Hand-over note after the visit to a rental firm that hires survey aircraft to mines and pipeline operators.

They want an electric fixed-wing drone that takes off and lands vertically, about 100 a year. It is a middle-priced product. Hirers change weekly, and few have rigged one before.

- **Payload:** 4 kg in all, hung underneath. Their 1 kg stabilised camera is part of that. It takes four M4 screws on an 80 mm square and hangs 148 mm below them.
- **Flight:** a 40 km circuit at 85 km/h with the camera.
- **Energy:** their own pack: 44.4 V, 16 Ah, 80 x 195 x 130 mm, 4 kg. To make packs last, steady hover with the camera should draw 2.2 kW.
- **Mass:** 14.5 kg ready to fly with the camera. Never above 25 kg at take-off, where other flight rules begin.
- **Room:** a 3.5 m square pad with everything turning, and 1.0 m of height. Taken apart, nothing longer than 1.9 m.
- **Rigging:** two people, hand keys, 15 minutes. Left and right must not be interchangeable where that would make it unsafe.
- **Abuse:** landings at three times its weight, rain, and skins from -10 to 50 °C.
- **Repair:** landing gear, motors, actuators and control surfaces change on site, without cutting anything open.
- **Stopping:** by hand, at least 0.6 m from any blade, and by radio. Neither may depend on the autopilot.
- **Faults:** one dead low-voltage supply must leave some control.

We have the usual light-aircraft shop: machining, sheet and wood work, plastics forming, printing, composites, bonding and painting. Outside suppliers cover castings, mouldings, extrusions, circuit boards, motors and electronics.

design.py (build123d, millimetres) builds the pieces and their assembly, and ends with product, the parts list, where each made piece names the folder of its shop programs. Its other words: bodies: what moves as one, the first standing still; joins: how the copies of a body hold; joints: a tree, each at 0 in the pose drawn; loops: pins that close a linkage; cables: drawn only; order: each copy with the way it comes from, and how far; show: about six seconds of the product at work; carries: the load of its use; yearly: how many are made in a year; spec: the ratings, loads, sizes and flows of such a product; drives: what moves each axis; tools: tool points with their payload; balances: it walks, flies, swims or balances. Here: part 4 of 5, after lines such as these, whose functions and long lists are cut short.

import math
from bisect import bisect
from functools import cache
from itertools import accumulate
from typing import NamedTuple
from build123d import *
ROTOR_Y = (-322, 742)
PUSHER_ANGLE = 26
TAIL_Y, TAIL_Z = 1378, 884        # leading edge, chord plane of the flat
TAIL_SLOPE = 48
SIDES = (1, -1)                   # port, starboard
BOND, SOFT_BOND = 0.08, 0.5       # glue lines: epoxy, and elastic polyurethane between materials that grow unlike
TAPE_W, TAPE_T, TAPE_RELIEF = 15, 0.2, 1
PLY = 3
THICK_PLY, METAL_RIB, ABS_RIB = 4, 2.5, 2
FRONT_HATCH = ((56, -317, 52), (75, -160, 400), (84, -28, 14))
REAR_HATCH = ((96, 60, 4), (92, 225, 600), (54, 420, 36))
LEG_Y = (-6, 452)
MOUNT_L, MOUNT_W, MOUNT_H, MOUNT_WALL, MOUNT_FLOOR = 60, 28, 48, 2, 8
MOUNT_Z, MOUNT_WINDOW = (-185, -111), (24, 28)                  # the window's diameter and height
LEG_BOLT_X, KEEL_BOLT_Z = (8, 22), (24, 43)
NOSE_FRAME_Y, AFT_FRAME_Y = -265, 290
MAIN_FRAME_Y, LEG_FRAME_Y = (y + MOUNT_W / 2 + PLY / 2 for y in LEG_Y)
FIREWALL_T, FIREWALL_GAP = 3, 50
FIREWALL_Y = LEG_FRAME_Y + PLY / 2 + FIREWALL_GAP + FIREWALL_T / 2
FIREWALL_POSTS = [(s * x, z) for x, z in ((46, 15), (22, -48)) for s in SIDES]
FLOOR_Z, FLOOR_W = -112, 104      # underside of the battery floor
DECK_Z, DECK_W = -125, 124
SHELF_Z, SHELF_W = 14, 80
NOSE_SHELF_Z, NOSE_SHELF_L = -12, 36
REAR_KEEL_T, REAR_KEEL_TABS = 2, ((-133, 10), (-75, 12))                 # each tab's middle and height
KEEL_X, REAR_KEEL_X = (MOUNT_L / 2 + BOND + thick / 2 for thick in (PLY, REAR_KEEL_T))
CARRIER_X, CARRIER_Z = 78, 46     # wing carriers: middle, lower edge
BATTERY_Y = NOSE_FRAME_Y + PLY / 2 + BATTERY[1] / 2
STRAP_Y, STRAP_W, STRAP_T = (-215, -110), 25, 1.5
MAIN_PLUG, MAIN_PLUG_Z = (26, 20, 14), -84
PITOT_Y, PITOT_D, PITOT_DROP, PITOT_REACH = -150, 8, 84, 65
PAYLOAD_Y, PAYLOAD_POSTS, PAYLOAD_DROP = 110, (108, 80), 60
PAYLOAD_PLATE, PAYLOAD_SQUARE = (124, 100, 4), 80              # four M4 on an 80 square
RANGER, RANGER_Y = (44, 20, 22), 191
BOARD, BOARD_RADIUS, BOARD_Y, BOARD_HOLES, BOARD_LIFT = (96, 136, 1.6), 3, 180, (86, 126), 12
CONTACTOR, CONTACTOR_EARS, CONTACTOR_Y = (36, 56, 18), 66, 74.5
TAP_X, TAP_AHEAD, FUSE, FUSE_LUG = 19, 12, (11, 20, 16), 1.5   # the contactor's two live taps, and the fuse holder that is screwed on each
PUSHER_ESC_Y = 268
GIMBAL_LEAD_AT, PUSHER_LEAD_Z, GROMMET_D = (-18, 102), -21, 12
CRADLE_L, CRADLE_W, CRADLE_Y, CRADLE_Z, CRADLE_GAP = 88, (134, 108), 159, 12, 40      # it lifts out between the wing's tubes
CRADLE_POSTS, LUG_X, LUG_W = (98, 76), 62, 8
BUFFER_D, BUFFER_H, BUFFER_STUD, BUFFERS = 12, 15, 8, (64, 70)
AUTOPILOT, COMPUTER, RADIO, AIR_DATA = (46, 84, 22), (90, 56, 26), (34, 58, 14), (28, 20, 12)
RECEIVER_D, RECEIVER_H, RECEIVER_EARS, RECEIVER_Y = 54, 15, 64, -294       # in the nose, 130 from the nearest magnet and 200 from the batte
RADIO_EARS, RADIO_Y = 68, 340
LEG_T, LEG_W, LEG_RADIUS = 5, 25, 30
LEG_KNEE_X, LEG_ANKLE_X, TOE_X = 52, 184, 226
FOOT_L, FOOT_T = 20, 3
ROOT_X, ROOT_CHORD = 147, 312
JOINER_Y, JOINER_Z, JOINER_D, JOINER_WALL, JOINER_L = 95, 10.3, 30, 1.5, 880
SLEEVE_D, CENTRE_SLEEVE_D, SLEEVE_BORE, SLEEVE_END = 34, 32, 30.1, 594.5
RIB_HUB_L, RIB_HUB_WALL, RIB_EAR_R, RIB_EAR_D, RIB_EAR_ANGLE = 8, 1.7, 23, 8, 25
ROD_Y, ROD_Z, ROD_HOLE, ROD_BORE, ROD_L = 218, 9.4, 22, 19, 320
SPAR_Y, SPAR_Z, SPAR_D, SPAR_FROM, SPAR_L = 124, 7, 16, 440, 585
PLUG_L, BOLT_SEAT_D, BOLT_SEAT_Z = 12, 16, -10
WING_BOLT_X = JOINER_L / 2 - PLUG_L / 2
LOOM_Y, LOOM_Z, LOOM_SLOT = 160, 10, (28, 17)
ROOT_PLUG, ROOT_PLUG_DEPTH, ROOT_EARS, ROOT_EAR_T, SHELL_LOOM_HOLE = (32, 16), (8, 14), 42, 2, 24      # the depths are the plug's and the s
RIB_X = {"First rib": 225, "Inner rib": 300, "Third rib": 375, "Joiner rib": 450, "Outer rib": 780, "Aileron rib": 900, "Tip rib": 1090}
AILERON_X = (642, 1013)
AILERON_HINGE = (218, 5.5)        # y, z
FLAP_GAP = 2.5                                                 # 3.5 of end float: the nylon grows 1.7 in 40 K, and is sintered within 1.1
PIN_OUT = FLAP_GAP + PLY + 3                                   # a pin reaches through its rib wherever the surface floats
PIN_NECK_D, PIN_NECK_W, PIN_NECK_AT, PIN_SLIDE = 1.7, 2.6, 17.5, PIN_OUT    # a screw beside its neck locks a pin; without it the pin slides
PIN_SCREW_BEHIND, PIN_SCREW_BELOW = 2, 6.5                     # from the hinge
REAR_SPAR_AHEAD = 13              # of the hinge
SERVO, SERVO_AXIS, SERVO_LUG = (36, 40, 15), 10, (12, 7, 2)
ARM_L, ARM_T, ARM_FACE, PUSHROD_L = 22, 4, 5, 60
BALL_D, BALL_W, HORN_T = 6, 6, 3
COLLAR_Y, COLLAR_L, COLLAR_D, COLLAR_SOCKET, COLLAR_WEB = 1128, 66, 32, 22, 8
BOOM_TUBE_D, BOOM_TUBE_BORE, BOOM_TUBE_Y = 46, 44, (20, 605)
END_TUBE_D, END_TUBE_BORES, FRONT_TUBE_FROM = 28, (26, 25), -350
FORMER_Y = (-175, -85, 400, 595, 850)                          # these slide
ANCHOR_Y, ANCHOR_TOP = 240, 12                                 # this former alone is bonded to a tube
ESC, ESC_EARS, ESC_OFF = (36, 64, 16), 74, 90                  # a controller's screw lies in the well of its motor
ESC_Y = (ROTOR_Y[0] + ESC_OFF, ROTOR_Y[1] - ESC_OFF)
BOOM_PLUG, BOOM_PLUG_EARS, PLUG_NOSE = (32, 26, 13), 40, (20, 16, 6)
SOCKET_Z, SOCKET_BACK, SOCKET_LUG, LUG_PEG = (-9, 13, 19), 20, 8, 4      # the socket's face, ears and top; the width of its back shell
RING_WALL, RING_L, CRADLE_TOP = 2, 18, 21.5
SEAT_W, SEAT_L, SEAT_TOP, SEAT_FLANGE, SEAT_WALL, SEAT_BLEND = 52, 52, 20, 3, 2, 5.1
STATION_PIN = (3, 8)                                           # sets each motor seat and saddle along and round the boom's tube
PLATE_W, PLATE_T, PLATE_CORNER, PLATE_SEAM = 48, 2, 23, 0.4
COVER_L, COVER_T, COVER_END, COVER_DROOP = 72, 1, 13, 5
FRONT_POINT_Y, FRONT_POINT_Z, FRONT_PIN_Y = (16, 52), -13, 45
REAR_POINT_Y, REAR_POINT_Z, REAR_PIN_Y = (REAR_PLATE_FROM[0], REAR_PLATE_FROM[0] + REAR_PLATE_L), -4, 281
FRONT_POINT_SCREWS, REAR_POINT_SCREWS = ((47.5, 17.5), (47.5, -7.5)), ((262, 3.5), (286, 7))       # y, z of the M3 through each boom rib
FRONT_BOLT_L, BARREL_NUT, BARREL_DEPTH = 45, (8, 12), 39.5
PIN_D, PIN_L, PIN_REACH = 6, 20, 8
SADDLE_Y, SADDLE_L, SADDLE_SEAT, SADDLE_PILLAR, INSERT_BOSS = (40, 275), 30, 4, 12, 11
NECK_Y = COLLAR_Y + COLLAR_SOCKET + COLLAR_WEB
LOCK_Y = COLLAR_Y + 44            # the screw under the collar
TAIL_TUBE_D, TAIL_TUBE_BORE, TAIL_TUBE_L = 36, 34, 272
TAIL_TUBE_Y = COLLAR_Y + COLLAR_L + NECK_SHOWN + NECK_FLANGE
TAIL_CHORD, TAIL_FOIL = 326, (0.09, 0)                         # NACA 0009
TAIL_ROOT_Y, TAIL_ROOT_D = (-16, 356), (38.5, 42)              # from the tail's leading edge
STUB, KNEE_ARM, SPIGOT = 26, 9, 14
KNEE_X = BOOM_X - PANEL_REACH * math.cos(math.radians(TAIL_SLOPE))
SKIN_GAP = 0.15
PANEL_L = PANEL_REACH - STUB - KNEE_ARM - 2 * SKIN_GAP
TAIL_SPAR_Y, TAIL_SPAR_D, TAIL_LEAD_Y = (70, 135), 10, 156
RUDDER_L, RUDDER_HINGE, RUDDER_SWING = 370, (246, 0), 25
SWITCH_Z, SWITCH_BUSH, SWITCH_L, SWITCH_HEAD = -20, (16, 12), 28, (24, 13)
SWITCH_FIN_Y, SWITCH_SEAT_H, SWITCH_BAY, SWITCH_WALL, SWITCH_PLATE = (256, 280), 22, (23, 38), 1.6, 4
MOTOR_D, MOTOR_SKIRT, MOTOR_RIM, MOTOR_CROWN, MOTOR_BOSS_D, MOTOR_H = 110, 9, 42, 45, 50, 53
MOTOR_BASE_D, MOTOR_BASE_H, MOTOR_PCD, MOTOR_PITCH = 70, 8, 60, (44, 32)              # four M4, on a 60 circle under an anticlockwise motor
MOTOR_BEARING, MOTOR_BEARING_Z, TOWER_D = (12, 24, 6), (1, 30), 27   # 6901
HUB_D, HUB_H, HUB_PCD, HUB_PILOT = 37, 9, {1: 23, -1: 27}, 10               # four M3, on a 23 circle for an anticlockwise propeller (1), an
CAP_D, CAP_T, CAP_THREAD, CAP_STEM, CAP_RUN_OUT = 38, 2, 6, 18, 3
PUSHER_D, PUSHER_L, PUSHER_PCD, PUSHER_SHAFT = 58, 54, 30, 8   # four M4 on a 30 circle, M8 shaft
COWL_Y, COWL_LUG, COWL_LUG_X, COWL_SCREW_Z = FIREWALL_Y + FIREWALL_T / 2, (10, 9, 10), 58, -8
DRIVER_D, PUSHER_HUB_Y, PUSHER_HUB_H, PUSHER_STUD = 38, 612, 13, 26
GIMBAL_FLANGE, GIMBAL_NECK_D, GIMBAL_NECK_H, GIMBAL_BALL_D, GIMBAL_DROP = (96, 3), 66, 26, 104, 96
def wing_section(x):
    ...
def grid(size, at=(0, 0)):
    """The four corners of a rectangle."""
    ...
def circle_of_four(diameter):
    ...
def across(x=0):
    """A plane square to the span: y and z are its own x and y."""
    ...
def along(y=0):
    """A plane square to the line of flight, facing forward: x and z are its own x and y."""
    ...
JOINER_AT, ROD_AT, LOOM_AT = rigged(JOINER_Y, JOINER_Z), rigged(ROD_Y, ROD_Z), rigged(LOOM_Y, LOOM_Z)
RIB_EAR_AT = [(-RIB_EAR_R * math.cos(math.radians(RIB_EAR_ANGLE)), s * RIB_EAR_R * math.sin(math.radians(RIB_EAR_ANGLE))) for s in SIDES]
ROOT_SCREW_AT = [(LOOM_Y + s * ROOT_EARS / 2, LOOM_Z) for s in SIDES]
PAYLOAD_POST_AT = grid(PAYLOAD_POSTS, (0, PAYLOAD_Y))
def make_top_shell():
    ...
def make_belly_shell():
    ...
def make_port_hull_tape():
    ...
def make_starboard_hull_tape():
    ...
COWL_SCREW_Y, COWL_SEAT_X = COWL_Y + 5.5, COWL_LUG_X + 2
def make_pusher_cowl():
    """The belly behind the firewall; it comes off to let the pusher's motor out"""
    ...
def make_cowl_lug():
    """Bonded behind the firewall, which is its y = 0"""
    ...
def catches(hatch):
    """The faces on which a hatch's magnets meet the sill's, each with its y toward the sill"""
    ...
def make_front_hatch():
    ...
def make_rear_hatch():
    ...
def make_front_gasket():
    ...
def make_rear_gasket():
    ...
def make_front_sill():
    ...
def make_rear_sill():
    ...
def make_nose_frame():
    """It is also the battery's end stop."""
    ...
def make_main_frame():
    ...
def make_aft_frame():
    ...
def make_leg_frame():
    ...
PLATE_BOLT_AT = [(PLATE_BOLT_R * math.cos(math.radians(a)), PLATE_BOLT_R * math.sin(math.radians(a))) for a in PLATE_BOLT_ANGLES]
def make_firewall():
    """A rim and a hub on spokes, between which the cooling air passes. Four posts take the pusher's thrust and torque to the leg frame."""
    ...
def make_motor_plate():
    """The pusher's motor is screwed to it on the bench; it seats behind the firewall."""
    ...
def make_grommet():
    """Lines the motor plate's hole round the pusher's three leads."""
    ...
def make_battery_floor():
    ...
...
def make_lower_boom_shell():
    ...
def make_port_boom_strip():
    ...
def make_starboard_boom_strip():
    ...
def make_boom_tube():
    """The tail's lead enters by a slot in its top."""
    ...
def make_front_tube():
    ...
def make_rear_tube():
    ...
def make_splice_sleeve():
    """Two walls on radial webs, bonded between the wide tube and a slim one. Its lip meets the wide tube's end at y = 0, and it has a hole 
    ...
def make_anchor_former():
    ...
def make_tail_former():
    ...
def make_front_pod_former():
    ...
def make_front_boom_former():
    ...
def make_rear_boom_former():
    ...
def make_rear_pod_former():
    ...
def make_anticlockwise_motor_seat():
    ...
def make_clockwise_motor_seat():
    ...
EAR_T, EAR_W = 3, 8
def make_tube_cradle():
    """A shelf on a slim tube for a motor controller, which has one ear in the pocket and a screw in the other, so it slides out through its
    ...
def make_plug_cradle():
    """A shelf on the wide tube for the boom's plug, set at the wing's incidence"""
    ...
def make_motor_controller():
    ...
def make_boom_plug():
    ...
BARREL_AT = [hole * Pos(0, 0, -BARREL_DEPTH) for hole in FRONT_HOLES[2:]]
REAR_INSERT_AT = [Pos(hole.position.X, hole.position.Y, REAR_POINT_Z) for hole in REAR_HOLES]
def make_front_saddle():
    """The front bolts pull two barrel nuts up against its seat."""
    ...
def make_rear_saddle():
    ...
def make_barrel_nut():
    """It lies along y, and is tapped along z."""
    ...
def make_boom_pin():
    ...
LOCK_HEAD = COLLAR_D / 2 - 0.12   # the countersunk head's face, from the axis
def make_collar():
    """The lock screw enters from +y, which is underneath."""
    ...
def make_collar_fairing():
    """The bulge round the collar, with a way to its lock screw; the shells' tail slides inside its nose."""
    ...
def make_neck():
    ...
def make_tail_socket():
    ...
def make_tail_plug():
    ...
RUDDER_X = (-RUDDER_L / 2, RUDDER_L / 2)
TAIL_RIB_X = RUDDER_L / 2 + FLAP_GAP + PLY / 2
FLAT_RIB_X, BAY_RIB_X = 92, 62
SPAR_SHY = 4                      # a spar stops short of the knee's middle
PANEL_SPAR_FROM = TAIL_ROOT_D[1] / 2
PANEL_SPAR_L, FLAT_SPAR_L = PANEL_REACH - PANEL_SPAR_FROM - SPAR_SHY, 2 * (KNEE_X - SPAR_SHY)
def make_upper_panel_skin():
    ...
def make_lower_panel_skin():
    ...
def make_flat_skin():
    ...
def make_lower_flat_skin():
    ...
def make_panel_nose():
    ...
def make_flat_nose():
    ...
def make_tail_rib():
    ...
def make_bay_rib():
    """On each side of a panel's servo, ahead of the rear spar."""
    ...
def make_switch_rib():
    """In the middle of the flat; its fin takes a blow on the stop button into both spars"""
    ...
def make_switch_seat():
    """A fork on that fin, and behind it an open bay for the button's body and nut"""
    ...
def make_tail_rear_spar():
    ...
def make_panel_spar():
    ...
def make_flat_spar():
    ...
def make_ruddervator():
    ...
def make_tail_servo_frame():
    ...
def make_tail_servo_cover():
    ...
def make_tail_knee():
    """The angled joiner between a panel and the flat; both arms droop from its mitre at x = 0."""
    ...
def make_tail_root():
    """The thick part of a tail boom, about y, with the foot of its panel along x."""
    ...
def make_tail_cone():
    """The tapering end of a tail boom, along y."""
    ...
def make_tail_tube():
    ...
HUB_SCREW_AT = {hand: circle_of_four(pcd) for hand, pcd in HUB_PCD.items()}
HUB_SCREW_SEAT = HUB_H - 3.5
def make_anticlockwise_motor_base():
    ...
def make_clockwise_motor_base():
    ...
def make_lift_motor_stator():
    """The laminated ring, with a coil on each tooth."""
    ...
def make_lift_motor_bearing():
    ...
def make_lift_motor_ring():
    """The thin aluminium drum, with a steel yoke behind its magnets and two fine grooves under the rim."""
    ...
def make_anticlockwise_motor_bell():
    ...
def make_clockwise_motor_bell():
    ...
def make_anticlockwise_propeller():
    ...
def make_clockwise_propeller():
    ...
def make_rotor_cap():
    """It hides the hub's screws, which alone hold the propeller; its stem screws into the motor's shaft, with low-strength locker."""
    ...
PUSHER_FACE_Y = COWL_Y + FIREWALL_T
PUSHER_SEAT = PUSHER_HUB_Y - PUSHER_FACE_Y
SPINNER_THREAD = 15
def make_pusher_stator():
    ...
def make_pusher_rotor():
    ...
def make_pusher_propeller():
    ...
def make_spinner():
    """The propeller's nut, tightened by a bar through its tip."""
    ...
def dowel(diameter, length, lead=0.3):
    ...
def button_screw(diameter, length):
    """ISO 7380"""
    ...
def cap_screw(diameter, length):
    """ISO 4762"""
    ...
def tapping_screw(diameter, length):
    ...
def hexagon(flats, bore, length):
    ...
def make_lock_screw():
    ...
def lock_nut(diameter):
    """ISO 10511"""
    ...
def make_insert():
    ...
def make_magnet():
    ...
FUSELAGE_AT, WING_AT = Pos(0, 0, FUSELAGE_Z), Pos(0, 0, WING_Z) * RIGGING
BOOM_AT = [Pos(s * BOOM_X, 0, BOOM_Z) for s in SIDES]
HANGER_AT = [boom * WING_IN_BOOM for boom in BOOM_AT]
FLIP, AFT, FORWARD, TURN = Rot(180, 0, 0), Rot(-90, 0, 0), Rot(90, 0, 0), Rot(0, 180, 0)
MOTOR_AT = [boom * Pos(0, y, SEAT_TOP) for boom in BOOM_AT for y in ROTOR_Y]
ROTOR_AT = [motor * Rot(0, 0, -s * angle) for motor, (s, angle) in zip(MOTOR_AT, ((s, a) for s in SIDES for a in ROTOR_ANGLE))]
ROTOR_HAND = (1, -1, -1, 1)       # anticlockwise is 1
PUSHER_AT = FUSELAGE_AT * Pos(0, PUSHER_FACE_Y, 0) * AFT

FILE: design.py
TAIL_ROOT_AT = [boom * Pos(0, TAIL_Y, 0) * Rot(0, -90 - s * (90 - TAIL_SLOPE), 0) for boom, s in zip(BOOM_AT, SIDES)]
PANEL_MIDDLE = STUB + SKIN_GAP + PANEL_L / 2
PANEL_AT = [Location((root * Pos(PANEL_MIDDLE, 0, 0)).position) * Rot(0, s * TAIL_SLOPE, 0) for root, s in zip(TAIL_ROOT_AT, SIDES)]
FLAT_AT = Pos(0, TAIL_Y, TAIL_Z)
SWITCH_AT = FLAT_AT * Pos(0, TAIL_CHORD, SWITCH_Z) * AFT
# Port and starboard aileron, port and starboard ruddervator: the wing or panel, the way that its x runs, the servo, the surface's ends, the hinge
CONTROLS = [*((WING_AT, s, WING_SERVO, AILERON_X, AILERON_HINGE) for s in SIDES), *((panel, 1, TAIL_SERVO, RUDDER_X, RUDDER_HINGE) for panel in PANEL_AT)]
LEG_AT = [FUSELAGE_AT * Pos(0, y, z) * Rot(0, 0, 90 - 90 * s) * Pos(0.5, 0, -LEG_T) for y, z in zip(LEG_Y, MOUNT_Z) for s in SIDES]
DECK_TOP, FLOOR_TOP, SHELF_TOP = DECK_Z + THICK_PLY, FLOOR_Z + THICK_PLY, SHELF_Z + PLY
BOARD_Z = DECK_TOP + BOARD_LIFT
PAYLOAD_Z = DECK_Z - PAYLOAD_DROP - PAYLOAD_PLATE[2]
GIMBAL_AT = FUSELAGE_AT * Pos(0, PAYLOAD_Y, PAYLOAD_Z)
LOWER_CRADLE_Z = CRADLE_Z - CRADLE_GAP - PLY
TRAY_Z = CRADLE_Z + PLY + BUFFER_H
MAIN_SOCKET_AT = FUSELAGE_AT * Pos(0, MAIN_FRAME_Y - 7, MAIN_PLUG_Z) * FORWARD
RECEIVER_Z, RADIO_Z = NOSE_SHELF_Z + PLY + BOARD_LIFT, SHELF_TOP + BOARD_LIFT
QUARTER = Rot(0, 0, 90)
# The starboard boom's plug and socket are turned round, so that their key lets neither boom, with its propellers' hands, seat on the wrong wing
KEYED = (Location(), Rot(0, 0, 180))
# Each metal rib, and the way along the span in which its hub lies
HUB_RIBS = ((ROOT_RIB_X, 1), (BOOM_RIB_X[0], 1), (BOOM_RIB_X[1], -1))
ROOT_PLUG_AT = [WING_AT * Rot(0, 0, 90 - 90 * s) * Pos(ROOT_FACE, s * LOOM_Y, LOOM_Z) * Location(across()) for s in SIDES]
CONTACTOR_TOP = BOARD_Z + CONTACTOR[2]
FUSE_AT = [FUSELAGE_AT * Pos(s * TAP_X, CONTACTOR_Y - TAP_AHEAD, CONTACTOR_TOP) for s in SIDES]


def inside(points, z, turn=Location()):
    """Places in the fuselage, at one height."""
    return [FUSELAGE_AT * Pos(x, y, z) * turn for x, y in points]


def frame_at(y, thick=PLY):
    return Location(along(y + thick / 2))


def fore_and_aft(x, thick=PLY):
    """Upright plates on both sides of the fuselage."""
    return [FUSELAGE_AT * Location(across(s * x - thick / 2)) for s in SIDES]


def ribs_at(x, thick=PLY):
    return [WING_AT * Location(across(s * x - thick / 2)) for s in SIDES]


def spanwise(x, y, z):
    """Places in both wings, with z pointing to the tip."""
    return [WING_AT * Pos(s * x, y, z) * Rot(0, s * 90, 0) for s in SIDES]


def on_servos(x, y, z, turn=lambda hand: Location()):
    """The same place at each of the four servos."""
    return [base * Pos(hand * (servo.X + x), servo.Y + y, servo.Z + z) * turn(hand) for base, hand, servo, *_ in CONTROLS]


def of_hand(hand, places):
    """Of four places, one for each lift rotor, those where it turns that way."""
    return [place for place, way in zip(places, ROTOR_HAND) if way == hand]


def outward(hand):
    return Rot(0, hand * 90, 0)


def hinge_ends(beyond):
    """Both ends of each hinge, so far beyond the surface, with z pointing at it."""
    return [base * Pos(hand * (x - way * beyond), *hinge) * outward(hand * way) for base, hand, _, ends, hinge in CONTROLS for x, way in zip(ends, SIDES)]


def interleaved(*lists):
    return [place for places in zip(*lists) for place in places]


LINK_X = ARM_FACE + BALL_W / 2
PIN_SCREW_AT = [base * Pos(hand * (x + way * (PIN_NECK_AT - PIN_OUT)), y + PIN_SCREW_BEHIND, z - PIN_SCREW_BELOW) * FLIP
                for base, hand, _, ends, (y, z) in CONTROLS for x, way in zip(ends, SIDES)]


if __name__ == "__main__":
    def copies(piece, places):
        return [place * piece for place in places]

    def on_booms(*places):
        return [boom * place for boom in BOOM_AT for place in places]

    def on_hangers(*places):
        return [hanger * place for hanger in HANGER_AT for place in places]

    seat_at = on_booms(Pos(0, ROTOR_Y[0], 0) * Rot(0, 0, 180), Pos(0, ROTOR_Y[1], 0))
    m3x6, m3x8, m3x10 = (button_screw(3, length) for length in (6, 8, 10))
    m4x8, m4x10, m4x12 = (button_screw(4, length) for length in (8, 10, 12))
    small_tapper, large_tapper = tapping_screw(2.2, 6.5), tapping_screw(2.9, 9.5)
    m3_nut, magnet, controller = lock_nut(3), make_magnet(), make_motor_controller()
    hatch_catches = [*catches(FRONT_HATCH), *catches(REAR_HATCH)]
    nose_x, rear_spar_y, tail_spar_y = sum(ROOT_NOSE_X) / 2, AILERON_HINGE[0] - REAR_SPAR_AHEAD, RUDDER_HINGE[0] - REAR_SPAR_AHEAD
    ears = [*(Pos(0, y + way * ESC_EARS / 2, CRADLE_TOP + EAR_T) for y, way in zip(ESC_Y, (-1, 1))), *(PLUG_FOOT * Pos(0, s * BOOM_PLUG_EARS / 2, EAR_T) for s in SIDES)]
    root_ears, on_plate = [at * Pos(s * ROOT_EARS / 2, 0, 0) for at in ROOT_PLUG_AT for s in SIDES], Pos(0, 0, PLATE_T)
    keel_bolts = [(Pos(0, y, z + high) * outward(s), thick) for y, z, thick in zip(LEG_Y, MOUNT_Z, (PLY, REAR_KEEL_T)) for s in SIDES for high in KEEL_BOLT_Z]

    assembly = Compound(children=[
        FUSELAGE_AT * make_belly_shell(),  # Belly shell-1
        FUSELAGE_AT * make_top_shell(),  # Top shell-1
        FUSELAGE_AT * make_port_hull_tape(),  # Port hull tape-1
        FUSELAGE_AT * make_starboard_hull_tape(),  # Starboard hull tape-1
        FUSELAGE_AT * make_front_sill(),  # Front sill-1
        FUSELAGE_AT * make_rear_sill(),  # Rear sill-1
        FUSELAGE_AT * make_front_gasket(),  # Front gasket-1
        FUSELAGE_AT * make_rear_gasket(),  # Rear gasket-1
        FUSELAGE_AT * make_front_hatch(),  # Front hatch-1
        FUSELAGE_AT * make_rear_hatch(),  # Rear hatch-1
        *copies(magnet, [FUSELAGE_AT * at for at in hatch_catches]),  # Hatch magnet
        *copies(magnet, [FUSELAGE_AT * at * FLIP for at in hatch_catches]),  # Sill magnet
        FUSELAGE_AT * frame_at(NOSE_FRAME_Y) * make_nose_frame(),  # Nose frame-1
        FUSELAGE_AT * frame_at(MAIN_FRAME_Y) * make_main_frame(),  # Main frame-1
        FUSELAGE_AT * frame_at(AFT_FRAME_Y) * make_aft_frame(),  # Aft frame-1
        FUSELAGE_AT * frame_at(LEG_FRAME_Y) * make_leg_frame(),  # Leg frame-1
        FUSELAGE_AT * frame_at(FIREWALL_Y, FIREWALL_T) * make_firewall(),  # Firewall-1
        *copies(hexagon(5.5, 3, FIREWALL_GAP), [FUSELAGE_AT * Pos(x, LEG_FRAME_Y + PLY / 2, z) * AFT for x, z in FIREWALL_POSTS]),  # Firewall post
        *copies(m3x10, [FUSELAGE_AT * Pos(x, y, z) * way for y, way in ((LEG_FRAME_Y - PLY / 2, FORWARD), (COWL_Y, AFT)) for x, z in FIREWALL_POSTS]),  # Firewall screw
        FUSELAGE_AT * Pos(0, 0, FLOOR_Z) * make_battery_floor(),  # Battery floor-1
        FUSELAGE_AT * Pos(0, 0, DECK_Z) * make_deck(),  # Deck-1
        FUSELAGE_AT * Pos(0, 0, SHELF_Z) * make_shelf(),  # Shelf-1
        FUSELAGE_AT * Pos(0, 0, NOSE_SHELF_Z) * make_nose_shelf(),  # Nose shelf-1
        *copies(make_front_keel(), fore_and_aft(KEEL_X)),  # Front keel
        *copies(make_rear_keel(), fore_and_aft(REAR_KEEL_X, REAR_KEEL_T)),  # Rear keel
        *copies(make_deck_beam(), fore_and_aft(DECK_W / 2 + PLY / 2)),  # Deck beam
        *copies(make_wing_carrier(), fore_and_aft(CARRIER_X, THICK_PLY)),  # Wing carrier
        WING_AT * Pos(0.5 - ROOT_X, JOINER_Y, JOINER_Z) * outward(1) * make_centre_sleeve(),  # Centre sleeve-1
        WING_AT * Pos(-JOINER_L / 2, JOINER_Y, JOINER_Z) * outward(1) * make_wing_joiner(),  # Wing joiner-1
        WING_AT * Pos(-ROD_L / 2, ROD_Y, ROD_Z) * outward(1) * make_incidence_rod(),  # Incidence rod-1
        WING_AT * make_port_fairing(),  # Port fairing-1
        WING_AT * make_starboard_fairing(),  # Starboard fairing-1
        *copies(make_root_plug(), ROOT_PLUG_AT),  # Root plug
        *copies(large_tapper, [at * Pos(0, 0, ROOT_EAR_T - ROOT_PLUG_DEPTH[0]) for at in root_ears]),  # Plug screw
        *copies(make_joiner_plug(), spanwise(WING_BOLT_X - PLUG_L / 2, JOINER_Y, JOINER_Z)),  # Joiner plug
        *copies(button_screw(5, 20), [WING_AT * Pos(s * WING_BOLT_X, JOINER_Y, BOLT_SEAT_Z) * FLIP for s in SIDES]),  # Wing bolt

        *copies(make_leg_mount(), [FUSELAGE_AT * Pos(0, y, z) for y, z in zip(LEG_Y, MOUNT_Z)]),  # Leg mount
        *copies(m4x12, [FUSELAGE_AT * at * Pos(0, 0, MOUNT_L / 2 + BOND + thick) for at, thick in keel_bolts]),  # Keel screw
        *copies(lock_nut(4), [FUSELAGE_AT * at * Pos(0, 0, MOUNT_L / 2 - MOUNT_WALL) * FLIP for at, _ in keel_bolts]),  # Keel nut
        *copies(make_front_leg(), LEG_AT[:2]),  # Front leg
        *copies(make_rear_leg(), LEG_AT[2:]),  # Rear leg
        *copies(button_screw(5, 12), [at * Pos(x - 0.5, 0, 0) * FLIP for at in LEG_AT for x in LEG_BOLT_X]),  # Leg screw
        *copies(make_foot(), [Pos(s * (TOE_X - FOOT_L / 2), y, 0) for y in LEG_Y for s in SIDES]),  # Foot

        FUSELAGE_AT * Pos(0, BATTERY_Y, FLOOR_TOP) * make_battery(),  # Battery-1
        *copies(make_battery_strap(), inside([(0, y) for y in STRAP_Y], FLOOR_TOP)),  # Battery strap
        MAIN_SOCKET_AT * make_main_socket(),  # Main socket-1
        MAIN_SOCKET_AT * TURN * make_main_plug(),  # Main plug-1
        FUSELAGE_AT * Pos(0, CONTACTOR_Y, BOARD_Z) * QUARTER * make_contactor(),  # Contactor-1
        *copies(make_feed_fuse(), FUSE_AT),  # Feed fuse
        *copies(m3x6, [at * Pos(0, 0, FUSE_LUG) for at in FUSE_AT]),  # Fuse screw
        FUSELAGE_AT * Pos(0, BOARD_Y, BOARD_Z) * make_power_board(),  # Power board-1
        *copies(hexagon(5.5, 3, BOARD_LIFT), [*inside(DECK_STANDOFF_AT, DECK_TOP), *inside(RECEIVER_HOLES, NOSE_SHELF_Z + PLY), *inside(RADIO_HOLES, SHELF_TOP)]),  # Board standoff
        *copies(m3x6, inside(BOARD_HOLE_AT, BOARD_Z + BOARD[2])),  # Board screw
        *copies(m3x8, [*inside(DECK_STANDOFF_AT, DECK_Z, FLIP), *inside(RECEIVER_HOLES, NOSE_SHELF_Z, FLIP), *inside(RADIO_HOLES, SHELF_Z, FLIP)]),  # Standoff screw
        FUSELAGE_AT * Pos(0, RANGER_Y, DECK_Z) * FLIP * make_range_finder(),  # Range finder-1
        *copies(m3x8, inside(unit_holes(RANGER, (0, RANGER_Y)), DECK_TOP)),  # Range finder screw
        FUSELAGE_AT * Pos(0, PITOT_Y, FLOOR_Z) * make_pitot_probe(),  # Pitot probe-1
        FUSELAGE_AT * Pos(0, RECEIVER_Y, RECEIVER_Z) * QUARTER * make_satellite_receiver(),  # Satellite receiver-1
        FUSELAGE_AT * Pos(0, RADIO_Y, RADIO_Z) * make_radio(),  # Radio-1
        *copies(m3x8, [*inside(RECEIVER_HOLES, RECEIVER_Z + EAR_T), *inside(RADIO_HOLES, RADIO_Z + EAR_T)]),  # Shelf screw

        FUSELAGE_AT * Pos(0, 0, CRADLE_Z) * make_upper_cradle_plate(),  # Upper cradle plate-1
        FUSELAGE_AT * Pos(0, 0, LOWER_CRADLE_Z) * make_lower_cradle_plate(),  # Lower cradle plate-1
        *copies(make_front_lug(), inside([(s * LUG_X, JOINER_AT[0]) for s in SIDES], JOINER_AT[1])),  # Front lug
        *copies(make_rear_lug(), inside([(s * LUG_X, ROD_AT[0]) for s in SIDES], ROD_AT[1])),  # Rear lug
        *copies(large_tapper, inside(LUG_SCREW_AT, CRADLE_Z + PLY)),  # Lug screw
        *copies(hexagon(5.5, 3, CRADLE_GAP), inside(CRADLE_POST_AT, LOWER_CRADLE_Z + PLY)),  # Cradle post
        *copies(m3x8, [*inside(CRADLE_POST_AT, CRADLE_Z + PLY), *inside(CRADLE_POST_AT, LOWER_CRADLE_Z, FLIP)]),  # Cradle screw
        *copies(make_rubber_mount(), inside(BUFFER_AT, CRADLE_Z + PLY)),  # Rubber mount
        *copies(m3_nut, [*inside(BUFFER_AT, CRADLE_Z, FLIP), *inside(BUFFER_AT, TRAY_Z + PLY)]),  # Mount nut
        FUSELAGE_AT * Pos(0, CRADLE_Y, TRAY_Z) * make_autopilot_tray(),  # Autopilot tray-1
        FUSELAGE_AT * Pos(0, CRADLE_Y, TRAY_Z + PLY) * make_autopilot(),  # Autopilot-1
        *copies(m3x8, inside(unit_holes(AUTOPILOT, (0, CRADLE_Y)), TRAY_Z, FLIP)),  # Autopilot screw
        FUSELAGE_AT * Pos(*COMPUTER_AT, LOWER_CRADLE_Z + PLY) * make_computer(),  # Computer-1
        FUSELAGE_AT * Pos(*AIR_DATA_AT, LOWER_CRADLE_Z + PLY) * make_air_data_sensor(),  # Air data sensor-1
        *copies(m3x8, inside([*unit_holes(COMPUTER, COMPUTER_AT), *unit_holes(AIR_DATA, AIR_DATA_AT)], LOWER_CRADLE_Z, FLIP)),  # Computer screw

        *copies(hexagon(7, 4, PAYLOAD_DROP), inside(PAYLOAD_POST_AT, DECK_Z - PAYLOAD_DROP)),  # Payload post
        *copies(m4x12, [*inside(PAYLOAD_POST_AT, DECK_TOP), *inside(PAYLOAD_POST_AT, PAYLOAD_Z, FLIP)]),  # Payload screw
        GIMBAL_AT * make_payload_plate(),  # Payload plate-1
        GIMBAL_AT * make_gimbal_base(),  # Gimbal base-1
        GIMBAL_AT * make_gimbal_yoke(),  # Gimbal yoke-1
        GIMBAL_AT * Pos(0, 0, -GIMBAL_DROP) * make_gimbal_camera(),  # Gimbal camera-1
        *copies(m4x8, [GIMBAL_AT * Pos(x, y, -GIMBAL_FLANGE[1]) * FLIP for x, y in grid((PAYLOAD_SQUARE,) * 2)]),  # Gimbal screw

        FUSELAGE_AT * frame_at(COWL_Y + FIREWALL_T / 2, FIREWALL_T) * make_motor_plate(),  # Motor plate-1
        *copies(m3x6, [FUSELAGE_AT * Pos(x, PUSHER_FACE_Y, z) * AFT for x, z in PLATE_BOLT_AT]),  # Motor plate screw
        FUSELAGE_AT * make_pusher_cowl(),  # Pusher cowl-1
        *copies(make_cowl_lug(), inside([(s * (COWL_LUG_X - COWL_LUG[0] / 2), COWL_Y) for s in SIDES], COWL_SCREW_Z)),  # Cowl lug
        *copies(large_tapper, [FUSELAGE_AT * Pos(s * COWL_SEAT_X, COWL_SCREW_Y, COWL_SCREW_Z) * outward(s) for s in SIDES]),  # Cowl screw
        FUSELAGE_AT * Pos(0, COWL_Y, PUSHER_LEAD_Z) * FORWARD * make_grommet(),  # Grommet-1

        PUSHER_AT * make_pusher_stator(),  # Pusher stator-1
        PUSHER_AT * make_pusher_rotor(),  # Pusher rotor-1
        *copies(cap_screw(4, 10), [PUSHER_AT * Pos(x, y, -FIREWALL_T) * FLIP for x, y in circle_of_four(PUSHER_PCD)]),  # Pusher screw
        PUSHER_AT * Pos(0, 0, PUSHER_SEAT + PUSHER_HUB_H) * FLIP * Rot(0, 0, -PUSHER_ANGLE) * make_pusher_propeller(),  # Pusher propeller-1
        PUSHER_AT * Pos(0, 0, PUSHER_SEAT + PUSHER_HUB_H) * make_spinner(),  # Spinner-1
        *copies(controller, [*on_booms(*(Pos(0, y, CRADLE_TOP) for y in ESC_Y)), FUSELAGE_AT * Pos(0, PUSHER_ESC_Y, BOARD_Z) * QUARTER]),  # Motor controller
        *copies(m3x8, inside([*PUSHER_ESC_HOLES, *CONTACTOR_HOLES], BOARD_Z + EAR_T)),  # Controller screw

        WING_AT * make_port_upper_skin(),  # Port upper skin-1
        WING_AT * make_port_lower_skin(),  # Port lower skin-1
        WING_AT * make_starboard_upper_skin(),  # Starboard upper skin-1
        WING_AT * make_starboard_lower_skin(),  # Starboard lower skin-1
        WING_AT * make_port_upper_root_skin(),  # Port upper root skin-1
        WING_AT * make_port_lower_root_skin(),  # Port lower root skin-1
        WING_AT * make_starboard_upper_root_skin(),  # Starboard upper root skin-1
        WING_AT * make_starboard_lower_root_skin(),  # Starboard lower root skin-1
        *copies(make_root_nose(), [WING_AT * Pos(s * nose_x, wing_section(nose_x).lead) * Rot(0, 0, s * ROOT_SWEEP) for s in SIDES]),  # Root nose
        WING_AT * make_port_middle_strip(),  # Port middle strip-1
        WING_AT * make_port_tip_strip(),  # Port tip strip-1
        WING_AT * make_starboard_middle_strip(),  # Starboard middle strip-1
        WING_AT * make_starboard_tip_strip(),  # Starboard tip strip-1
        *copies(make_wing_sleeve(), spanwise(ROOT_X, JOINER_Y, JOINER_Z)),  # Wing sleeve
        *copies(make_outer_spar(), spanwise(SPAR_FROM, SPAR_Y, SPAR_Z)),  # Outer spar
        *copies(make_wing_rear_spar(), [WING_AT * Pos(0, rear_spar_y - ABS_RIB / 2, 0) * Rot(0, 0, 90 - 90 * s) * frame_at(0, ABS_RIB) for s in SIDES]),  # Wing rear spar
        *copies(make_root_rib(), ribs_at(ROOT_RIB_X, METAL_RIB)),  # Root rib
        *copies(make_first_rib(), ribs_at(RIB_X["First rib"])),  # First rib
        *copies(make_inner_rib(), ribs_at(RIB_X["Inner rib"])),  # Inner rib
        *copies(make_third_rib(), ribs_at(RIB_X["Third rib"])),  # Third rib
        *copies(make_joiner_rib(), ribs_at(RIB_X["Joiner rib"])),  # Joiner rib
        *copies(make_inboard_boom_rib(), ribs_at(BOOM_RIB_X[0], METAL_RIB)),  # Inboard boom rib
        *copies(make_outboard_boom_rib(), ribs_at(BOOM_RIB_X[1], METAL_RIB)),  # Outboard boom rib
        *copies(make_anchor_rib(), ribs_at(ANCHOR_RIB_X)),  # Anchor rib
        *copies(make_inboard_hinge_rib(), ribs_at(HINGE_RIB_X[0])),  # Inboard hinge rib
        *copies(make_outer_rib(), ribs_at(RIB_X["Outer rib"], ABS_RIB)),  # Outer rib
        *copies(make_aileron_rib(), ribs_at(RIB_X["Aileron rib"], ABS_RIB)),  # Aileron rib
        *copies(make_outboard_hinge_rib(), ribs_at(HINGE_RIB_X[1])),  # Outboard hinge rib
        *copies(make_tip_rib(), ribs_at(RIB_X["Tip rib"], ABS_RIB)),  # Tip rib
        *copies(make_rib_hub(), [at * Pos(JOINER_Y, JOINER_Z) for at in interleaved(*(ribs_at(x + way * (METAL_RIB + RIB_HUB_L) / 2, RIB_HUB_L) for x, way in HUB_RIBS))]),  # Rib hub
        *copies(m4x8, [WING_AT * Pos(s * (x - way * METAL_RIB / 2), JOINER_Y + y, JOINER_Z + z) * outward(-s * way) for s in SIDES for x, way in HUB_RIBS for y, z in RIB_EAR_AT]),  # Rib screw
        *copies(make_bolt_seat(), [WING_AT * Pos(s * WING_BOLT_X, JOINER_Y, JOINER_Z) for s in SIDES]),  # Bolt seat
        *copies(make_root_socket(), [at * TURN for at in ROOT_PLUG_AT]),  # Root socket
        *copies(m3x6, [at * FLIP for at in root_ears]),  # Root screw
        *copies(make_front_hardpoint(), HANGER_AT),  # Front hardpoint
        *copies(make_rear_hardpoint(), HANGER_AT),  # Rear hardpoint
        *copies(m3x8, on_hangers(*(hole * Pos(0, 0, BOND + METAL_RIB) for hole in side_holes((*FRONT_POINT_SCREWS, *REAR_POINT_SCREWS))))),  # Hardpoint screw
        *copies(make_socket_lug(), on_hangers(*(Pos(0, y, z) for y, z in SOCKET_LUG_AT))),  # Socket lug
        *copies(make_boom_socket(), [hanger * Pos(0, LOOM_Y, SOCKET_Z[0]) * key * TURN for hanger, key in zip(HANGER_AT, KEYED)]),  # Boom socket
        *copies(large_tapper, on_hangers(*(Pos(0, y, SOCKET_Z[1] - EAR_T) * FLIP for y, _ in SOCKET_LUG_AT))),  # Socket screw
        *copies(make_front_latch_plate(), on_hangers(FRONT_PLATE_AT)),  # Front latch plate
        *copies(make_rear_latch_plate(), on_hangers(REAR_PLATE_AT)),  # Rear latch plate
        *copies(make_latch_cover(), on_hangers(*COVER_AT)),  # Latch cover
        *copies(m4x10, on_hangers(*(hole * on_plate for hole in FRONT_HOLES[:2]), *(hole * Pos(0, 0, COVER_T) for hole in COVER_HOLES))),  # Latch screw
        *copies(button_screw(4, FRONT_BOLT_L), on_hangers(*(hole * on_plate for hole in FRONT_HOLES[2:]))),  # Front bolt
        *copies(button_screw(4, 25), on_hangers(*(hole * on_plate for hole in REAR_HOLES))),  # Latch bolt

        WING_AT * make_port_aileron(),  # Port aileron-1
        WING_AT * make_starboard_aileron(),  # Starboard aileron-1
        *copies(make_ruddervator(), PANEL_AT),  # Ruddervator
        WING_AT * make_port_servo_frame(),  # Port servo frame-1
        WING_AT * make_starboard_servo_frame(),  # Starboard servo frame-1
        *copies(make_tail_servo_frame(), PANEL_AT),  # Tail servo frame
        WING_AT * make_port_servo_cover(),  # Port servo cover-1
        WING_AT * make_starboard_servo_cover(),  # Starboard servo cover-1
        *copies(make_tail_servo_cover(), PANEL_AT),  # Tail servo cover
        *copies(make_hinge_pin(), hinge_ends(PIN_OUT)),  # Hinge pin
        *copies(make_hinge_bush(), hinge_ends(FLAP_GAP)),  # Hinge bush
        *copies(tapping_screw(2.2, 9.5), PIN_SCREW_AT),  # Pin screw
        *copies(make_servo_case(), on_servos(0, 0, 0, lambda hand: Rot(0, 90 - 90 * hand, 0))),  # Servo case
        *copies(make_servo_arm(), on_servos(0, 0, 0, lambda hand: Rot(0, 0, 90 - 90 * hand))),  # Servo arm
        *copies(small_tapper, interleaved(*(on_servos(x, y, -SERVO_LUG[2] / 2, lambda hand: FLIP) for x, y in SERVO_LUG_AT))),  # Servo screw
        *copies(small_tapper, [base * Pos(hand * x, y, z) * FLIP for base, hand, servo, *_ in CONTROLS for x, y, z in cover_screws(servo)]),  # Cover screw
        *copies(make_pushrod(), on_servos(LINK_X, 0, -ARM_L)),  # Pushrod
        *copies(make_link_ball(), interleaved(*(on_servos(LINK_X, y, -ARM_L, outward) for y in (0, PUSHROD_L)))),  # Link ball
        *copies(m3x10, on_servos(ARM_FACE + BALL_W, 0, -ARM_L, outward)),  # Arm screw
        *copies(button_screw(3, 14), on_servos(ARM_FACE + BALL_W, PUSHROD_L, -ARM_L, outward)),  # Horn screw
        *copies(m3_nut, on_servos(ARM_FACE - HORN_T, PUSHROD_L, -ARM_L, lambda hand: outward(-hand))),  # Horn nut

        *copies(make_upper_boom_shell(), BOOM_AT),  # Upper boom shell
        *copies(make_lower_boom_shell(), BOOM_AT),  # Lower boom shell
        *copies(make_port_boom_strip(), on_booms(outward(1))),  # Port boom strip
        *copies(make_starboard_boom_strip(), on_booms(outward(-1))),  # Starboard boom strip
        *copies(make_boom_tube(), BOOM_AT),  # Boom tube
        *copies(make_front_tube(), BOOM_AT),  # Front tube
        *copies(make_rear_tube(), BOOM_AT),  # Rear tube
        *copies(make_splice_sleeve(), on_booms(Pos(0, BOOM_TUBE_Y[0], 0), Pos(0, BOOM_TUBE_Y[1], 0) * Rot(0, 0, 180))),  # Splice sleeve
        *copies(dowel(*STATION_PIN), on_booms(*(Pos(0, y, -TUBE_SEAT - SEAT_WALL) for y in ROTOR_Y), *(Pos(0, y, -SADDLE_BORE - RING_WALL) for y in SADDLE_Y))),  # Station pin
        *copies(make_anchor_former(), on_booms(frame_at(ANCHOR_Y))),  # Anchor former
        *copies(make_front_pod_former(), on_booms(frame_at(FORMER_Y[0]))),  # Front pod former
        *copies(make_front_boom_former(), on_booms(frame_at(FORMER_Y[1]))),  # Front boom former
        *copies(make_rear_boom_former(), on_booms(frame_at(FORMER_Y[2]))),  # Rear boom former
        *copies(make_rear_pod_former(), on_booms(frame_at(FORMER_Y[3]))),  # Rear pod former
        *copies(make_tail_former(), on_booms(frame_at(FORMER_Y[4]))),  # Tail former
        *copies(make_front_saddle(), BOOM_AT),  # Front saddle
        *copies(make_rear_saddle(), BOOM_AT),  # Rear saddle
        *copies(make_boom_pin(), on_hangers(*(Pos(0, y, z + PIN_REACH - PIN_L) for y, z in ((FRONT_PIN_Y, FRONT_POINT_Z), (REAR_PIN_Y, REAR_POINT_Z))))),  # Boom pin
        *copies(make_insert(), on_hangers(*COVER_HOLES, *REAR_INSERT_AT)),  # Insert
        *copies(make_barrel_nut(), on_hangers(*BARREL_AT)),  # Barrel nut
        *copies(make_tube_cradle(), on_booms(Pos(0, ESC_Y[0], 0), Pos(0, ESC_Y[1], 0) * Rot(0, 0, 180))),  # Tube cradle
        *copies(make_plug_cradle(), BOOM_AT),  # Plug cradle
        *copies(make_boom_plug(), [boom * PLUG_FOOT * key for boom, key in zip(BOOM_AT, KEYED)]),  # Boom plug
        *copies(large_tapper, on_booms(*ears)),  # Ear screw
        *copies(make_anticlockwise_motor_seat(), of_hand(1, seat_at)),  # Anticlockwise motor seat
        *copies(make_clockwise_motor_seat(), of_hand(-1, seat_at)),  # Clockwise motor seat
        *copies(make_collar(), on_booms(Pos(0, COLLAR_Y, 0) * AFT)),  # Collar
        *copies(make_collar_fairing(), on_booms(Pos(0, COLLAR_Y, 0) * AFT)),  # Collar fairing
        *copies(make_tail_socket(), on_booms(Pos(0, NECK_Y, 0) * AFT)),  # Tail socket

        *copies(make_anticlockwise_motor_base(), of_hand(1, MOTOR_AT)),  # Anticlockwise motor base
        *copies(make_clockwise_motor_base(), of_hand(-1, MOTOR_AT)),  # Clockwise motor base
        *copies(make_lift_motor_stator(), MOTOR_AT),  # Lift motor stator
        *copies(make_lift_motor_bearing(), [motor * Pos(0, 0, z) for motor in MOTOR_AT for z in MOTOR_BEARING_Z]),  # Lift motor bearing
        *copies(make_lift_motor_ring(), ROTOR_AT),  # Lift motor ring
        *copies(make_anticlockwise_motor_bell(), of_hand(1, ROTOR_AT)),  # Anticlockwise motor bell
        *copies(make_clockwise_motor_bell(), of_hand(-1, ROTOR_AT)),  # Clockwise motor bell
        *copies(cap_screw(4, 10), [motor * Pos(x, y, -SEAT_FLANGE) * FLIP for motor, hand in zip(MOTOR_AT, ROTOR_HAND) for x, y in MOTOR_SCREW_AT[hand]]),  # Motor screw
        *copies(make_anticlockwise_propeller(), [rotor * Pos(0, 0, MOTOR_H) for rotor, hand in zip(ROTOR_AT, ROTOR_HAND) if hand > 0]),  # Anticlockwise propeller
        *copies(make_clockwise_propeller(), [rotor * Pos(0, 0, MOTOR_H) for rotor, hand in zip(ROTOR_AT, ROTOR_HAND) if hand < 0]),  # Clockwise propeller
        *copies(cap_screw(3, 12), [rotor * Pos(x, y, MOTOR_H + HUB_SCREW_SEAT) for rotor, hand in zip(ROTOR_AT, ROTOR_HAND) for x, y in HUB_SCREW_AT[hand]]),  # Hub screw
        *copies(make_rotor_cap(), [rotor * Pos(0, 0, MOTOR_H + HUB_H) for rotor in ROTOR_AT]),  # Rotor cap

        *copies(make_neck(), on_booms(Pos(0, NECK_Y, 0) * AFT)),  # Neck
        *copies(make_tail_plug(), on_booms(Pos(0, NECK_Y, 0) * AFT)),  # Tail plug
        *copies(make_lock_screw(), on_booms(Pos(0, LOCK_Y, -LOCK_HEAD) * FLIP)),  # Lock screw
        *copies(make_tail_tube(), on_booms(Pos(0, TAIL_TUBE_Y, 0) * AFT)),  # Tail tube
        *copies(make_tail_root(), TAIL_ROOT_AT),  # Tail root
        *copies(make_tail_cone(), on_booms(Pos(0, TAIL_Y + TAIL_ROOT_Y[1], 0))),  # Tail cone
        *copies(make_upper_panel_skin(), PANEL_AT),  # Upper panel skin
        *copies(make_lower_panel_skin(), PANEL_AT),  # Lower panel skin
        *copies(make_panel_spar(), [root * Pos(PANEL_SPAR_FROM, y, 0) * outward(1) for root in TAIL_ROOT_AT for y in TAIL_SPAR_Y]),  # Panel spar
        *copies(make_tail_rear_spar(), [panel * frame_at(tail_spar_y - PLY / 2) for panel in PANEL_AT]),  # Tail rear spar
        *copies(make_tail_rib(), [base * Location(across(s * x - PLY / 2)) for base, x in (*((panel, TAIL_RIB_X) for panel in PANEL_AT), (FLAT_AT, FLAT_RIB_X)) for s in (-1, 1)]),  # Tail rib
        *copies(make_bay_rib(), [panel * Location(across(s * BAY_RIB_X - PLY / 2)) for panel in PANEL_AT for s in (-1, 1)]),  # Bay rib
        *copies(make_panel_nose(), PANEL_AT),  # Panel nose
        FLAT_AT * make_flat_nose(),  # Flat nose-1
        *copies(make_tail_knee(), [FLAT_AT * Pos(s * KNEE_X, 0, 0) * Rot(0, s * TAIL_SLOPE / 2, 0) for s in SIDES]),  # Tail knee
        *copies(make_flat_spar(), [FLAT_AT * Pos(SPAR_SHY - KNEE_X, y, 0) * outward(1) for y in TAIL_SPAR_Y]),  # Flat spar
        FLAT_AT * make_flat_skin(),  # Flat skin-1
        FLAT_AT * make_lower_flat_skin(),  # Lower flat skin-1
        FLAT_AT * Location(across(-PLY / 2)) * make_switch_rib(),  # Switch rib-1
        FLAT_AT * make_switch_seat(),  # Switch seat-1
        SWITCH_AT * make_arming_switch(),  # Arming switch-1
        SWITCH_AT * Pos(0, 0, -SWITCH_PLATE) * FLIP * hexagon(19, SWITCH_BUSH[0], 4),  # Switch nut-1
    ])


# ================================================================ The product
BLUE = "#86bad0 paint"


def made(material, finish, *names):
    return {name: {"folder": name.lower().replace(" ", "_"), "material": material, "finish": finish} for name in names}


def bought(what, material, finish, grams, **more):
    return {"bought": what, "material": material, "finish": finish, "grams": grams, **more}


def standard(size, *names):
    return {name: {"bought": size, "material": "stainless steel 304", "finish": "stainless steel"} for name in names}


def thread(diameter, start, end, male=False):
    return {"male": male, "d": diameter, "pitch": {3: 0.5, 4: 0.7, 5: 0.8, 6: 1, 8: 1.25, 16: 1}[diameter], "from": list(start), "to": list(end)}


def tapped(diameter, points, low, high):
    return [thread(diameter, (x, y, low), (x, y, high)) for x, y in points]


def carbon(what, grams, finish="black plastic"):
    return bought(f"carbon fibre {what}", "carbon fibre", finish, grams)


def carbon_tube(outside, bore, length, words="", finish="black plastic"):
    """It weighs 1.55 g/cm3."""
    return carbon(f"tube {outside:g} x {bore:g} x {length:.0f}{', ' * bool(words)}{words}", round(1.55e-3 * math.pi / 4 * (outside ** 2 - bore ** 2) * length), finish)


def standoff(diameter, length, grams):
    return bought(f"hexagon standoff M{diameter} x {length}, female-female, aluminium", "aluminium 6061-T6", "aluminium", grams, threads=tapped(diameter, [(0, 0)], 0, length))


def box(what, size, grams, finish="black anodised"):
    return bought(what, "aluminium", finish, grams, threads=tapped(3, unit_holes(size), 0, 7))


HANDS = ("Anticlockwise", 1), ("Clockwise", -1)
LIFT_MOTOR = "brushless outrunner motor 9808, 135 KV, 12S, 40 A, 450 g, with Hall sensor, drilled for its hand"
PUSHER_MOTOR = "brushless outrunner motor 4830, 220 KV, 12S, 32 A, shaft M8"
SERVO_UNIT = "digital wing servo 40 x 15, 12 V, metal gears 300:1, 2 N m, sealed"
STOP_BUTTON = "latching stop push button with a mushroom head, twist to release, positive opening, 60 V, IP65, bush M16 x 1"
BALL_LINK = "pushrod M3 x 60 with two ball links"
GIMBAL = "camera gimbal with a brushless motor on each of two axes, daylight and thermal, 12 V, 15 W, with slip ring"

PIECES = {
    **made("ABS", BLUE, "Belly shell", "Top shell", "Upper boom shell", "Lower boom shell", "Port upper skin", "Port lower skin", "Starboard upper skin", "Starboard lower skin"),
    **made("ABS", "white plastic", "Port boom strip", "Starboard boom strip", "Anchor rib", "Inboard hinge rib", "Outer rib", "Aileron rib", "Outboard hinge rib", "Tip rib",
           "Wing rear spar"),
    **made("plywood", BLUE, "Port upper root skin", "Port lower root skin", "Starboard upper root skin", "Starboard lower root skin", "Upper panel skin", "Lower panel skin",
           "Flat skin", "Lower flat skin"),
    **made("spruce", BLUE, "Panel nose", "Flat nose"),
    **made("spruce", "spruce", "Root nose"),
    **made("PA12", BLUE, "Front hatch", "Rear hatch", "Port fairing", "Starboard fairing", "Port aileron", "Starboard aileron", "Ruddervator", "Port servo cover", "Starboard servo cover",
           "Tail servo cover", "Front saddle", "Rear saddle", "Collar fairing", "Tail root", "Tail cone", "Tail knee", "Pusher cowl", "Front sill", "Rear sill"),
    **made("PA12", "dark grey plastic", "Switch seat", "Front lug", "Rear lug", "Port servo frame", "Starboard servo frame",
           "Tail servo frame", "Tube cradle", "Plug cradle", "Splice sleeve", "Socket lug", "Bolt seat", "Cowl lug",
           "Port middle strip", "Port tip strip", "Starboard middle strip", "Starboard tip strip"),
    **made("plywood", "birch", "Nose frame", "Main frame", "Aft frame", "Leg frame", "Battery floor", "Deck", "Shelf", "Nose shelf", "Wing carrier", "Upper cradle plate",
           "Lower cradle plate", "Autopilot tray", "First rib", "Inner rib", "Third rib", "Joiner rib", "Front pod former", "Front boom former",
           "Anchor former", "Rear boom former", "Rear pod former", "Tail former", "Tail rear spar", "Tail rib", "Bay rib", "Switch rib", "Front keel", "Deck beam"),
    **made("aluminium 7075-T6", "grey anodised", "Root rib", "Inboard boom rib", "Outboard boom rib"),
    **made("aluminium 6061-T6", "black anodised", "Leg mount", "Rear keel", "Payload plate", "Anticlockwise motor seat", "Clockwise motor seat", "Firewall",
           "Motor plate"),
    **made("aluminium 6061-T6", "grey anodised", "Rotor cap", "Spinner", "Front hardpoint", "Rear hardpoint", "Rib hub", "Joiner plug"),
    **made("aluminium 6061-T6", BLUE, "Collar", "Neck"),
    **made("aluminium 6061-T6", "polished aluminium", "Front latch plate", "Rear latch plate", "Latch cover"),
    **made("aluminium 7075-T6", "#4a4c4e paint", "Front leg", "Rear leg"),
    **made("stainless steel 304", "stainless steel", "Hinge pin"),
    **made("rubber EPDM", "black rubber", "Foot"),
    **made("FR4", "green", "Power board"),
    "Front gasket": bought("self-adhesive soft sealing foam tape 3 x 2, 7 kPa, 0.8 m", "foam", "black rubber", 1),
    "Rear gasket": bought("self-adhesive soft sealing foam tape 3 x 2, 7 kPa, 1.0 m", "foam", "black rubber", 1),
    **{f"{side} hull tape": bought(f"glass fibre tape {TAPE_W} wide, 130 g/m2, 0.92 m, laid wet in epoxy", "glass fibre", "white plastic", 4.1) for side in ("Port", "Starboard")},
    "Centre sleeve": carbon_tube(CENTRE_SLEEVE_D, SLEEVE_BORE, 2 * ROOT_X - 1),
    "Wing sleeve": carbon_tube(SLEEVE_D, SLEEVE_BORE, SLEEVE_END - ROOT_X, "high modulus, wound at 45 degrees, cross-drilled"),
    "Wing joiner": carbon_tube(JOINER_D, JOINER_D - 2 * JOINER_WALL, JOINER_L, "ground and cross-drilled"),
    "Incidence rod": carbon_tube(ROD_HOLE, ROD_BORE, ROD_L, "high modulus, ground"),
    "Outer spar": carbon_tube(SPAR_D, SPAR_D - 2, SPAR_L),
    "Boom tube": carbon_tube(BOOM_TUBE_D, BOOM_TUBE_BORE, BOOM_TUBE_Y[1] - BOOM_TUBE_Y[0], "high modulus, slotted and drilled"),
    **{name: carbon_tube(END_TUBE_D, bore, stop - start, "high modulus, drilled") for name, bore, (start, stop) in zip(("Front tube", "Rear tube"), END_TUBE_BORES, END_TUBE_Y)},
    "Tail tube": carbon_tube(TAIL_TUBE_D, TAIL_TUBE_BORE, TAIL_TUBE_L, finish=BLUE),
    "Panel spar": carbon_tube(TAIL_SPAR_D, TAIL_SPAR_D - 2, PANEL_SPAR_L),
    "Flat spar": carbon_tube(TAIL_SPAR_D, TAIL_SPAR_D - 2, FLAT_SPAR_L),
    "Anticlockwise propeller": carbon("propeller 24 x 7.5, two blades, anticlockwise", 70, "#55575a paint"),
    "Clockwise propeller": carbon("propeller 24 x 7.5, two blades, clockwise", 70, "#55575a paint"),
    "Pusher propeller": carbon("pusher propeller 15 x 11, two blades", 45, "#3c3d3f paint"),
    **{f"{name} motor base": bought(LIFT_MOTOR, "aluminium 7075", "black anodised", 60, threads=tapped(4, MOTOR_SCREW_AT[hand], 0, MOTOR_BASE_H)) for name, hand in HANDS},
    "Lift motor stator": bought(LIFT_MOTOR, "copper on silicon steel", "copper", 190),
    "Lift motor bearing": bought(LIFT_MOTOR, "bearing steel", "steel", 10),
    "Lift motor ring": bought(LIFT_MOTOR, "aluminium and steel, with neodymium magnets", "#323335 paint", 110),
    **{f"{name} motor bell": bought(LIFT_MOTOR, "aluminium and steel", "grey anodised", 70,
                              threads=[*tapped(3, HUB_SCREW_AT[hand], MOTOR_H, MOTOR_H - 9), *tapped(CAP_THREAD, [(0, 0)], MOTOR_H + 3, MOTOR_H - 12)]) for name, hand in HANDS},
    "Pusher stator": bought(PUSHER_MOTOR, "copper on silicon steel", "copper", 230, threads=tapped(4, circle_of_four(PUSHER_PCD), 0, 9)),
    "Pusher rotor": bought(PUSHER_MOTOR, "aluminium and steel", "grey anodised", 140,
                           threads=[thread(PUSHER_SHAFT, (0, 0, PUSHER_SEAT + PUSHER_HUB_H - 4), (0, 0, PUSHER_SEAT + PUSHER_STUD), male=True)]),
    "Motor controller": bought("brushless speed controller 12S, 60 A, potted, field-oriented, with blade parking", "aluminium", "black anodised", 60),
    "Contactor": bought("solid-state contactor 100 V, 200 A, with soft start and two live taps, on while its enable loop is closed", "aluminium", "black anodised", 60,
                        threads=tapped(3, TAP_AT, CONTACTOR[2], CONTACTOR[2] - 7)),
    "Feed fuse": bought("terminal fuse holder with a mini blade fuse, 7.5 A, 58 V", "PA6", "black plastic", 6),
    "Servo case": bought(SERVO_UNIT, "aluminium", "black anodised", 42),
    "Servo arm": bought(SERVO_UNIT, "aluminium", "red anodised", 4, threads=[thread(3, (ARM_FACE, 0, -ARM_L), (ARM_FACE - ARM_T, 0, -ARM_L))]),
    "Pushrod": bought(BALL_LINK, "stainless steel and nylon", "black plastic", 5),
    "Link ball": bought(BALL_LINK, "brass", "brass", 0.6),

    "Hinge bush": bought("flanged polymer bush 3 x 4.5 x 3.75", "PA6", "dark grey plastic", 0.1),
    "Gimbal base": bought(GIMBAL, "aluminium", "dark grey paint", 230),
    "Gimbal yoke": bought(GIMBAL, "aluminium", "dark grey paint", 250),
    "Gimbal camera": bought(GIMBAL, "aluminium and glass", "dark grey paint", 520),
    "Battery": bought("lithium polymer battery pack 12S, 44.4 V, 16 Ah, 15 C, with 200 A fuse, protection circuit and thermistor", "lithium polymer", "black plastic", 4000),
    "Battery strap": bought("hook-and-loop battery strap 25 x 500", "fabric", "red fabric", 12),
    "Main socket": bought("anti-spark power socket, 2 poles, 200 A", "PA6", "yellow plastic", 12),
    "Main plug": bought("anti-spark power plug, 2 poles, 200 A", "PA6", "yellow plastic", 14),
    "Root plug": bought("blind-mate connector plug with two ears, 2 x 80 A and 14 signals", "PA6", "black plastic", 10),
    "Root socket": bought("blind-mate connector socket with two ears, 2 x 80 A and 14 signals", "PA6", "black plastic", 10),
    "Boom plug": bought("blind-mate connector plug with two ears and side entries, 2 x 80 A and 11 signals", "PA6", "black plastic", 20),
    "Boom socket": bought("blind-mate connector socket with two ears and side entries, 2 x 80 A and 11 signals", "PA6", "black plastic", 20),
    "Tail socket": bought("round connector socket, 5 poles", "PA6", "black plastic", 4),
    "Tail plug": bought("round connector plug, 5 poles", "PA6", "black plastic", 4),
    "Arming switch": bought(STOP_BUTTON, "aluminium and PA6", "red plastic", 16,
                            threads=[thread(SWITCH_BUSH[0], (0, 0, -1), (0, 0, -SWITCH_BUSH[1]), male=True)]),
    "Switch nut": bought("panel nut M16 x 1, 19 across flats", "brass", "nickel plated", 3, threads=tapped(SWITCH_BUSH[0], [(0, 0)], 0, 4)),
    "Autopilot": box("flight controller module 5 V 3 W, two supply inputs, three inertial units, two barometers, 14 outputs on two servo rails, 2 CAN", AUTOPILOT, 75, "orange plastic"),
    "Computer": box("companion computer module 12 V 15 W, with heat sink", COMPUTER, 130),
    "Air data sensor": box("differential pressure sensor module 5 V", AIR_DATA, 8, "black plastic"),
    "Radio": bought("AES-256 data radio module 5 V 4 W, with two aerials and a kill relay", "aluminium", "black anodised", 45),
    "Satellite receiver": bought("satellite receiver module with compass, 5 V", "ABS", "white plastic", 40),
    "Range finder": box("laser range sensor module 5 V, 40 m", RANGER, 22, "black plastic"),
    "Pitot probe": bought("pitot-static probe on a mast", "aluminium", "aluminium", 14),
    "Rubber mount": bought("soft silicone mount 12 x 15, 1 N/mm, two M3 studs", "silicone", "black rubber", 3,
                           threads=[thread(3, (0, 0, z), (0, 0, z + way * BUFFER_STUD), male=True) for z, way in ((0, -1), (BUFFER_H, 1))]),
    "Grommet": bought("one-sided grommet for a 12 hole, bore 9.6", "rubber", "black rubber", 0.4),
    "Board standoff": standoff(3, BOARD_LIFT, 0.6),
    "Firewall post": standoff(3, FIREWALL_GAP, 2.8),
    "Cradle post": standoff(3, CRADLE_GAP, 2.2),
    "Payload post": standoff(4, PAYLOAD_DROP, 5),
    "Barrel nut": bought("barrel nut M4, 8 x 12", "stainless steel 304", "stainless steel", 4, threads=tapped(4, [(0, 0)], -BARREL_NUT[0] / 2, BARREL_NUT[0] / 2)),
    "Insert": {"bought": "INSERT M4x8"},
    "Hatch magnet": {"bought": "MAGNET 8x3"},
    "Sill magnet": {"bought": "MAGNET 8x3"},
    **standard("ISO2338 3x8", "Station pin"),
    **standard("ISO2338 6x20", "Boom pin"),
    **standard("ISO4762 M3x12", "Hub screw"),
    **standard("ISO4762 M4x10", "Motor screw", "Pusher screw"),
    **standard("ISO7380 M3x6", "Board screw", "Motor plate screw", "Fuse screw", "Root screw"),
    **standard("ISO7380 M3x8", "Standoff screw", "Range finder screw", "Shelf screw", "Cradle screw", "Autopilot screw", "Computer screw", "Controller screw", "Hardpoint screw"),
    **standard("ISO7380 M3x10", "Arm screw", "Firewall screw"),
    **standard("ISO7380 M3x14", "Horn screw"),
    **standard("ISO7380 M4x8", "Gimbal screw", "Rib screw"),
    **standard("ISO7380 M4x10", "Latch screw"),
    **standard("ISO7380 M4x12", "Payload screw", "Keel screw"),
    **standard("ISO7380 M4x25", "Latch bolt"),
    **standard("ISO7380 M4x45", "Front bolt"),
    **standard("ISO7380 M5x12", "Leg screw"),
    **standard("ISO7380 M5x20", "Wing bolt"),
    **standard("ISO10642 M4x8", "Lock screw"),
    **standard("ISO10511 M3", "Horn nut", "Mount nut"),
    **standard("ISO10511 M4", "Keel nut"),
    **standard("TAPPING 2.2x6.5", "Servo screw", "Cover screw"),
    **standard("TAPPING 2.2x9.5", "Pin screw"),
    **standard("TAPPING 2.9x9.5", "Lug screw", "Ear screw", "Cowl screw", "Plug screw", "Socket screw"),
}
PIECES["Rotor cap"]["threads"] = [thread(CAP_THREAD, (0, 0, -CAP_STEM), (0, 0, -CAP_RUN_OUT), male=True)]
PIECES["Firewall"]["threads"] = tapped(3, PLATE_BOLT_AT, 0, FIREWALL_T)
PIECES["Root rib"]["threads"] = tapped(3, ROOT_SCREW_AT, 0, METAL_RIB)
PIECES["Spinner"]["threads"] = tapped(PUSHER_SHAFT, [(0, 0)], 0, SPINNER_THREAD)


def n(name, *numbers):
    """Copies of a piece by their numbers; the first, if none is given."""
    return [f"{name}-{number}" for number in numbers or (1,)]


def nth(name, k, count):
    """The k-th set (from 0) of so many copies."""
    return n(name, *range(k * count + 1, (k + 1) * count + 1))
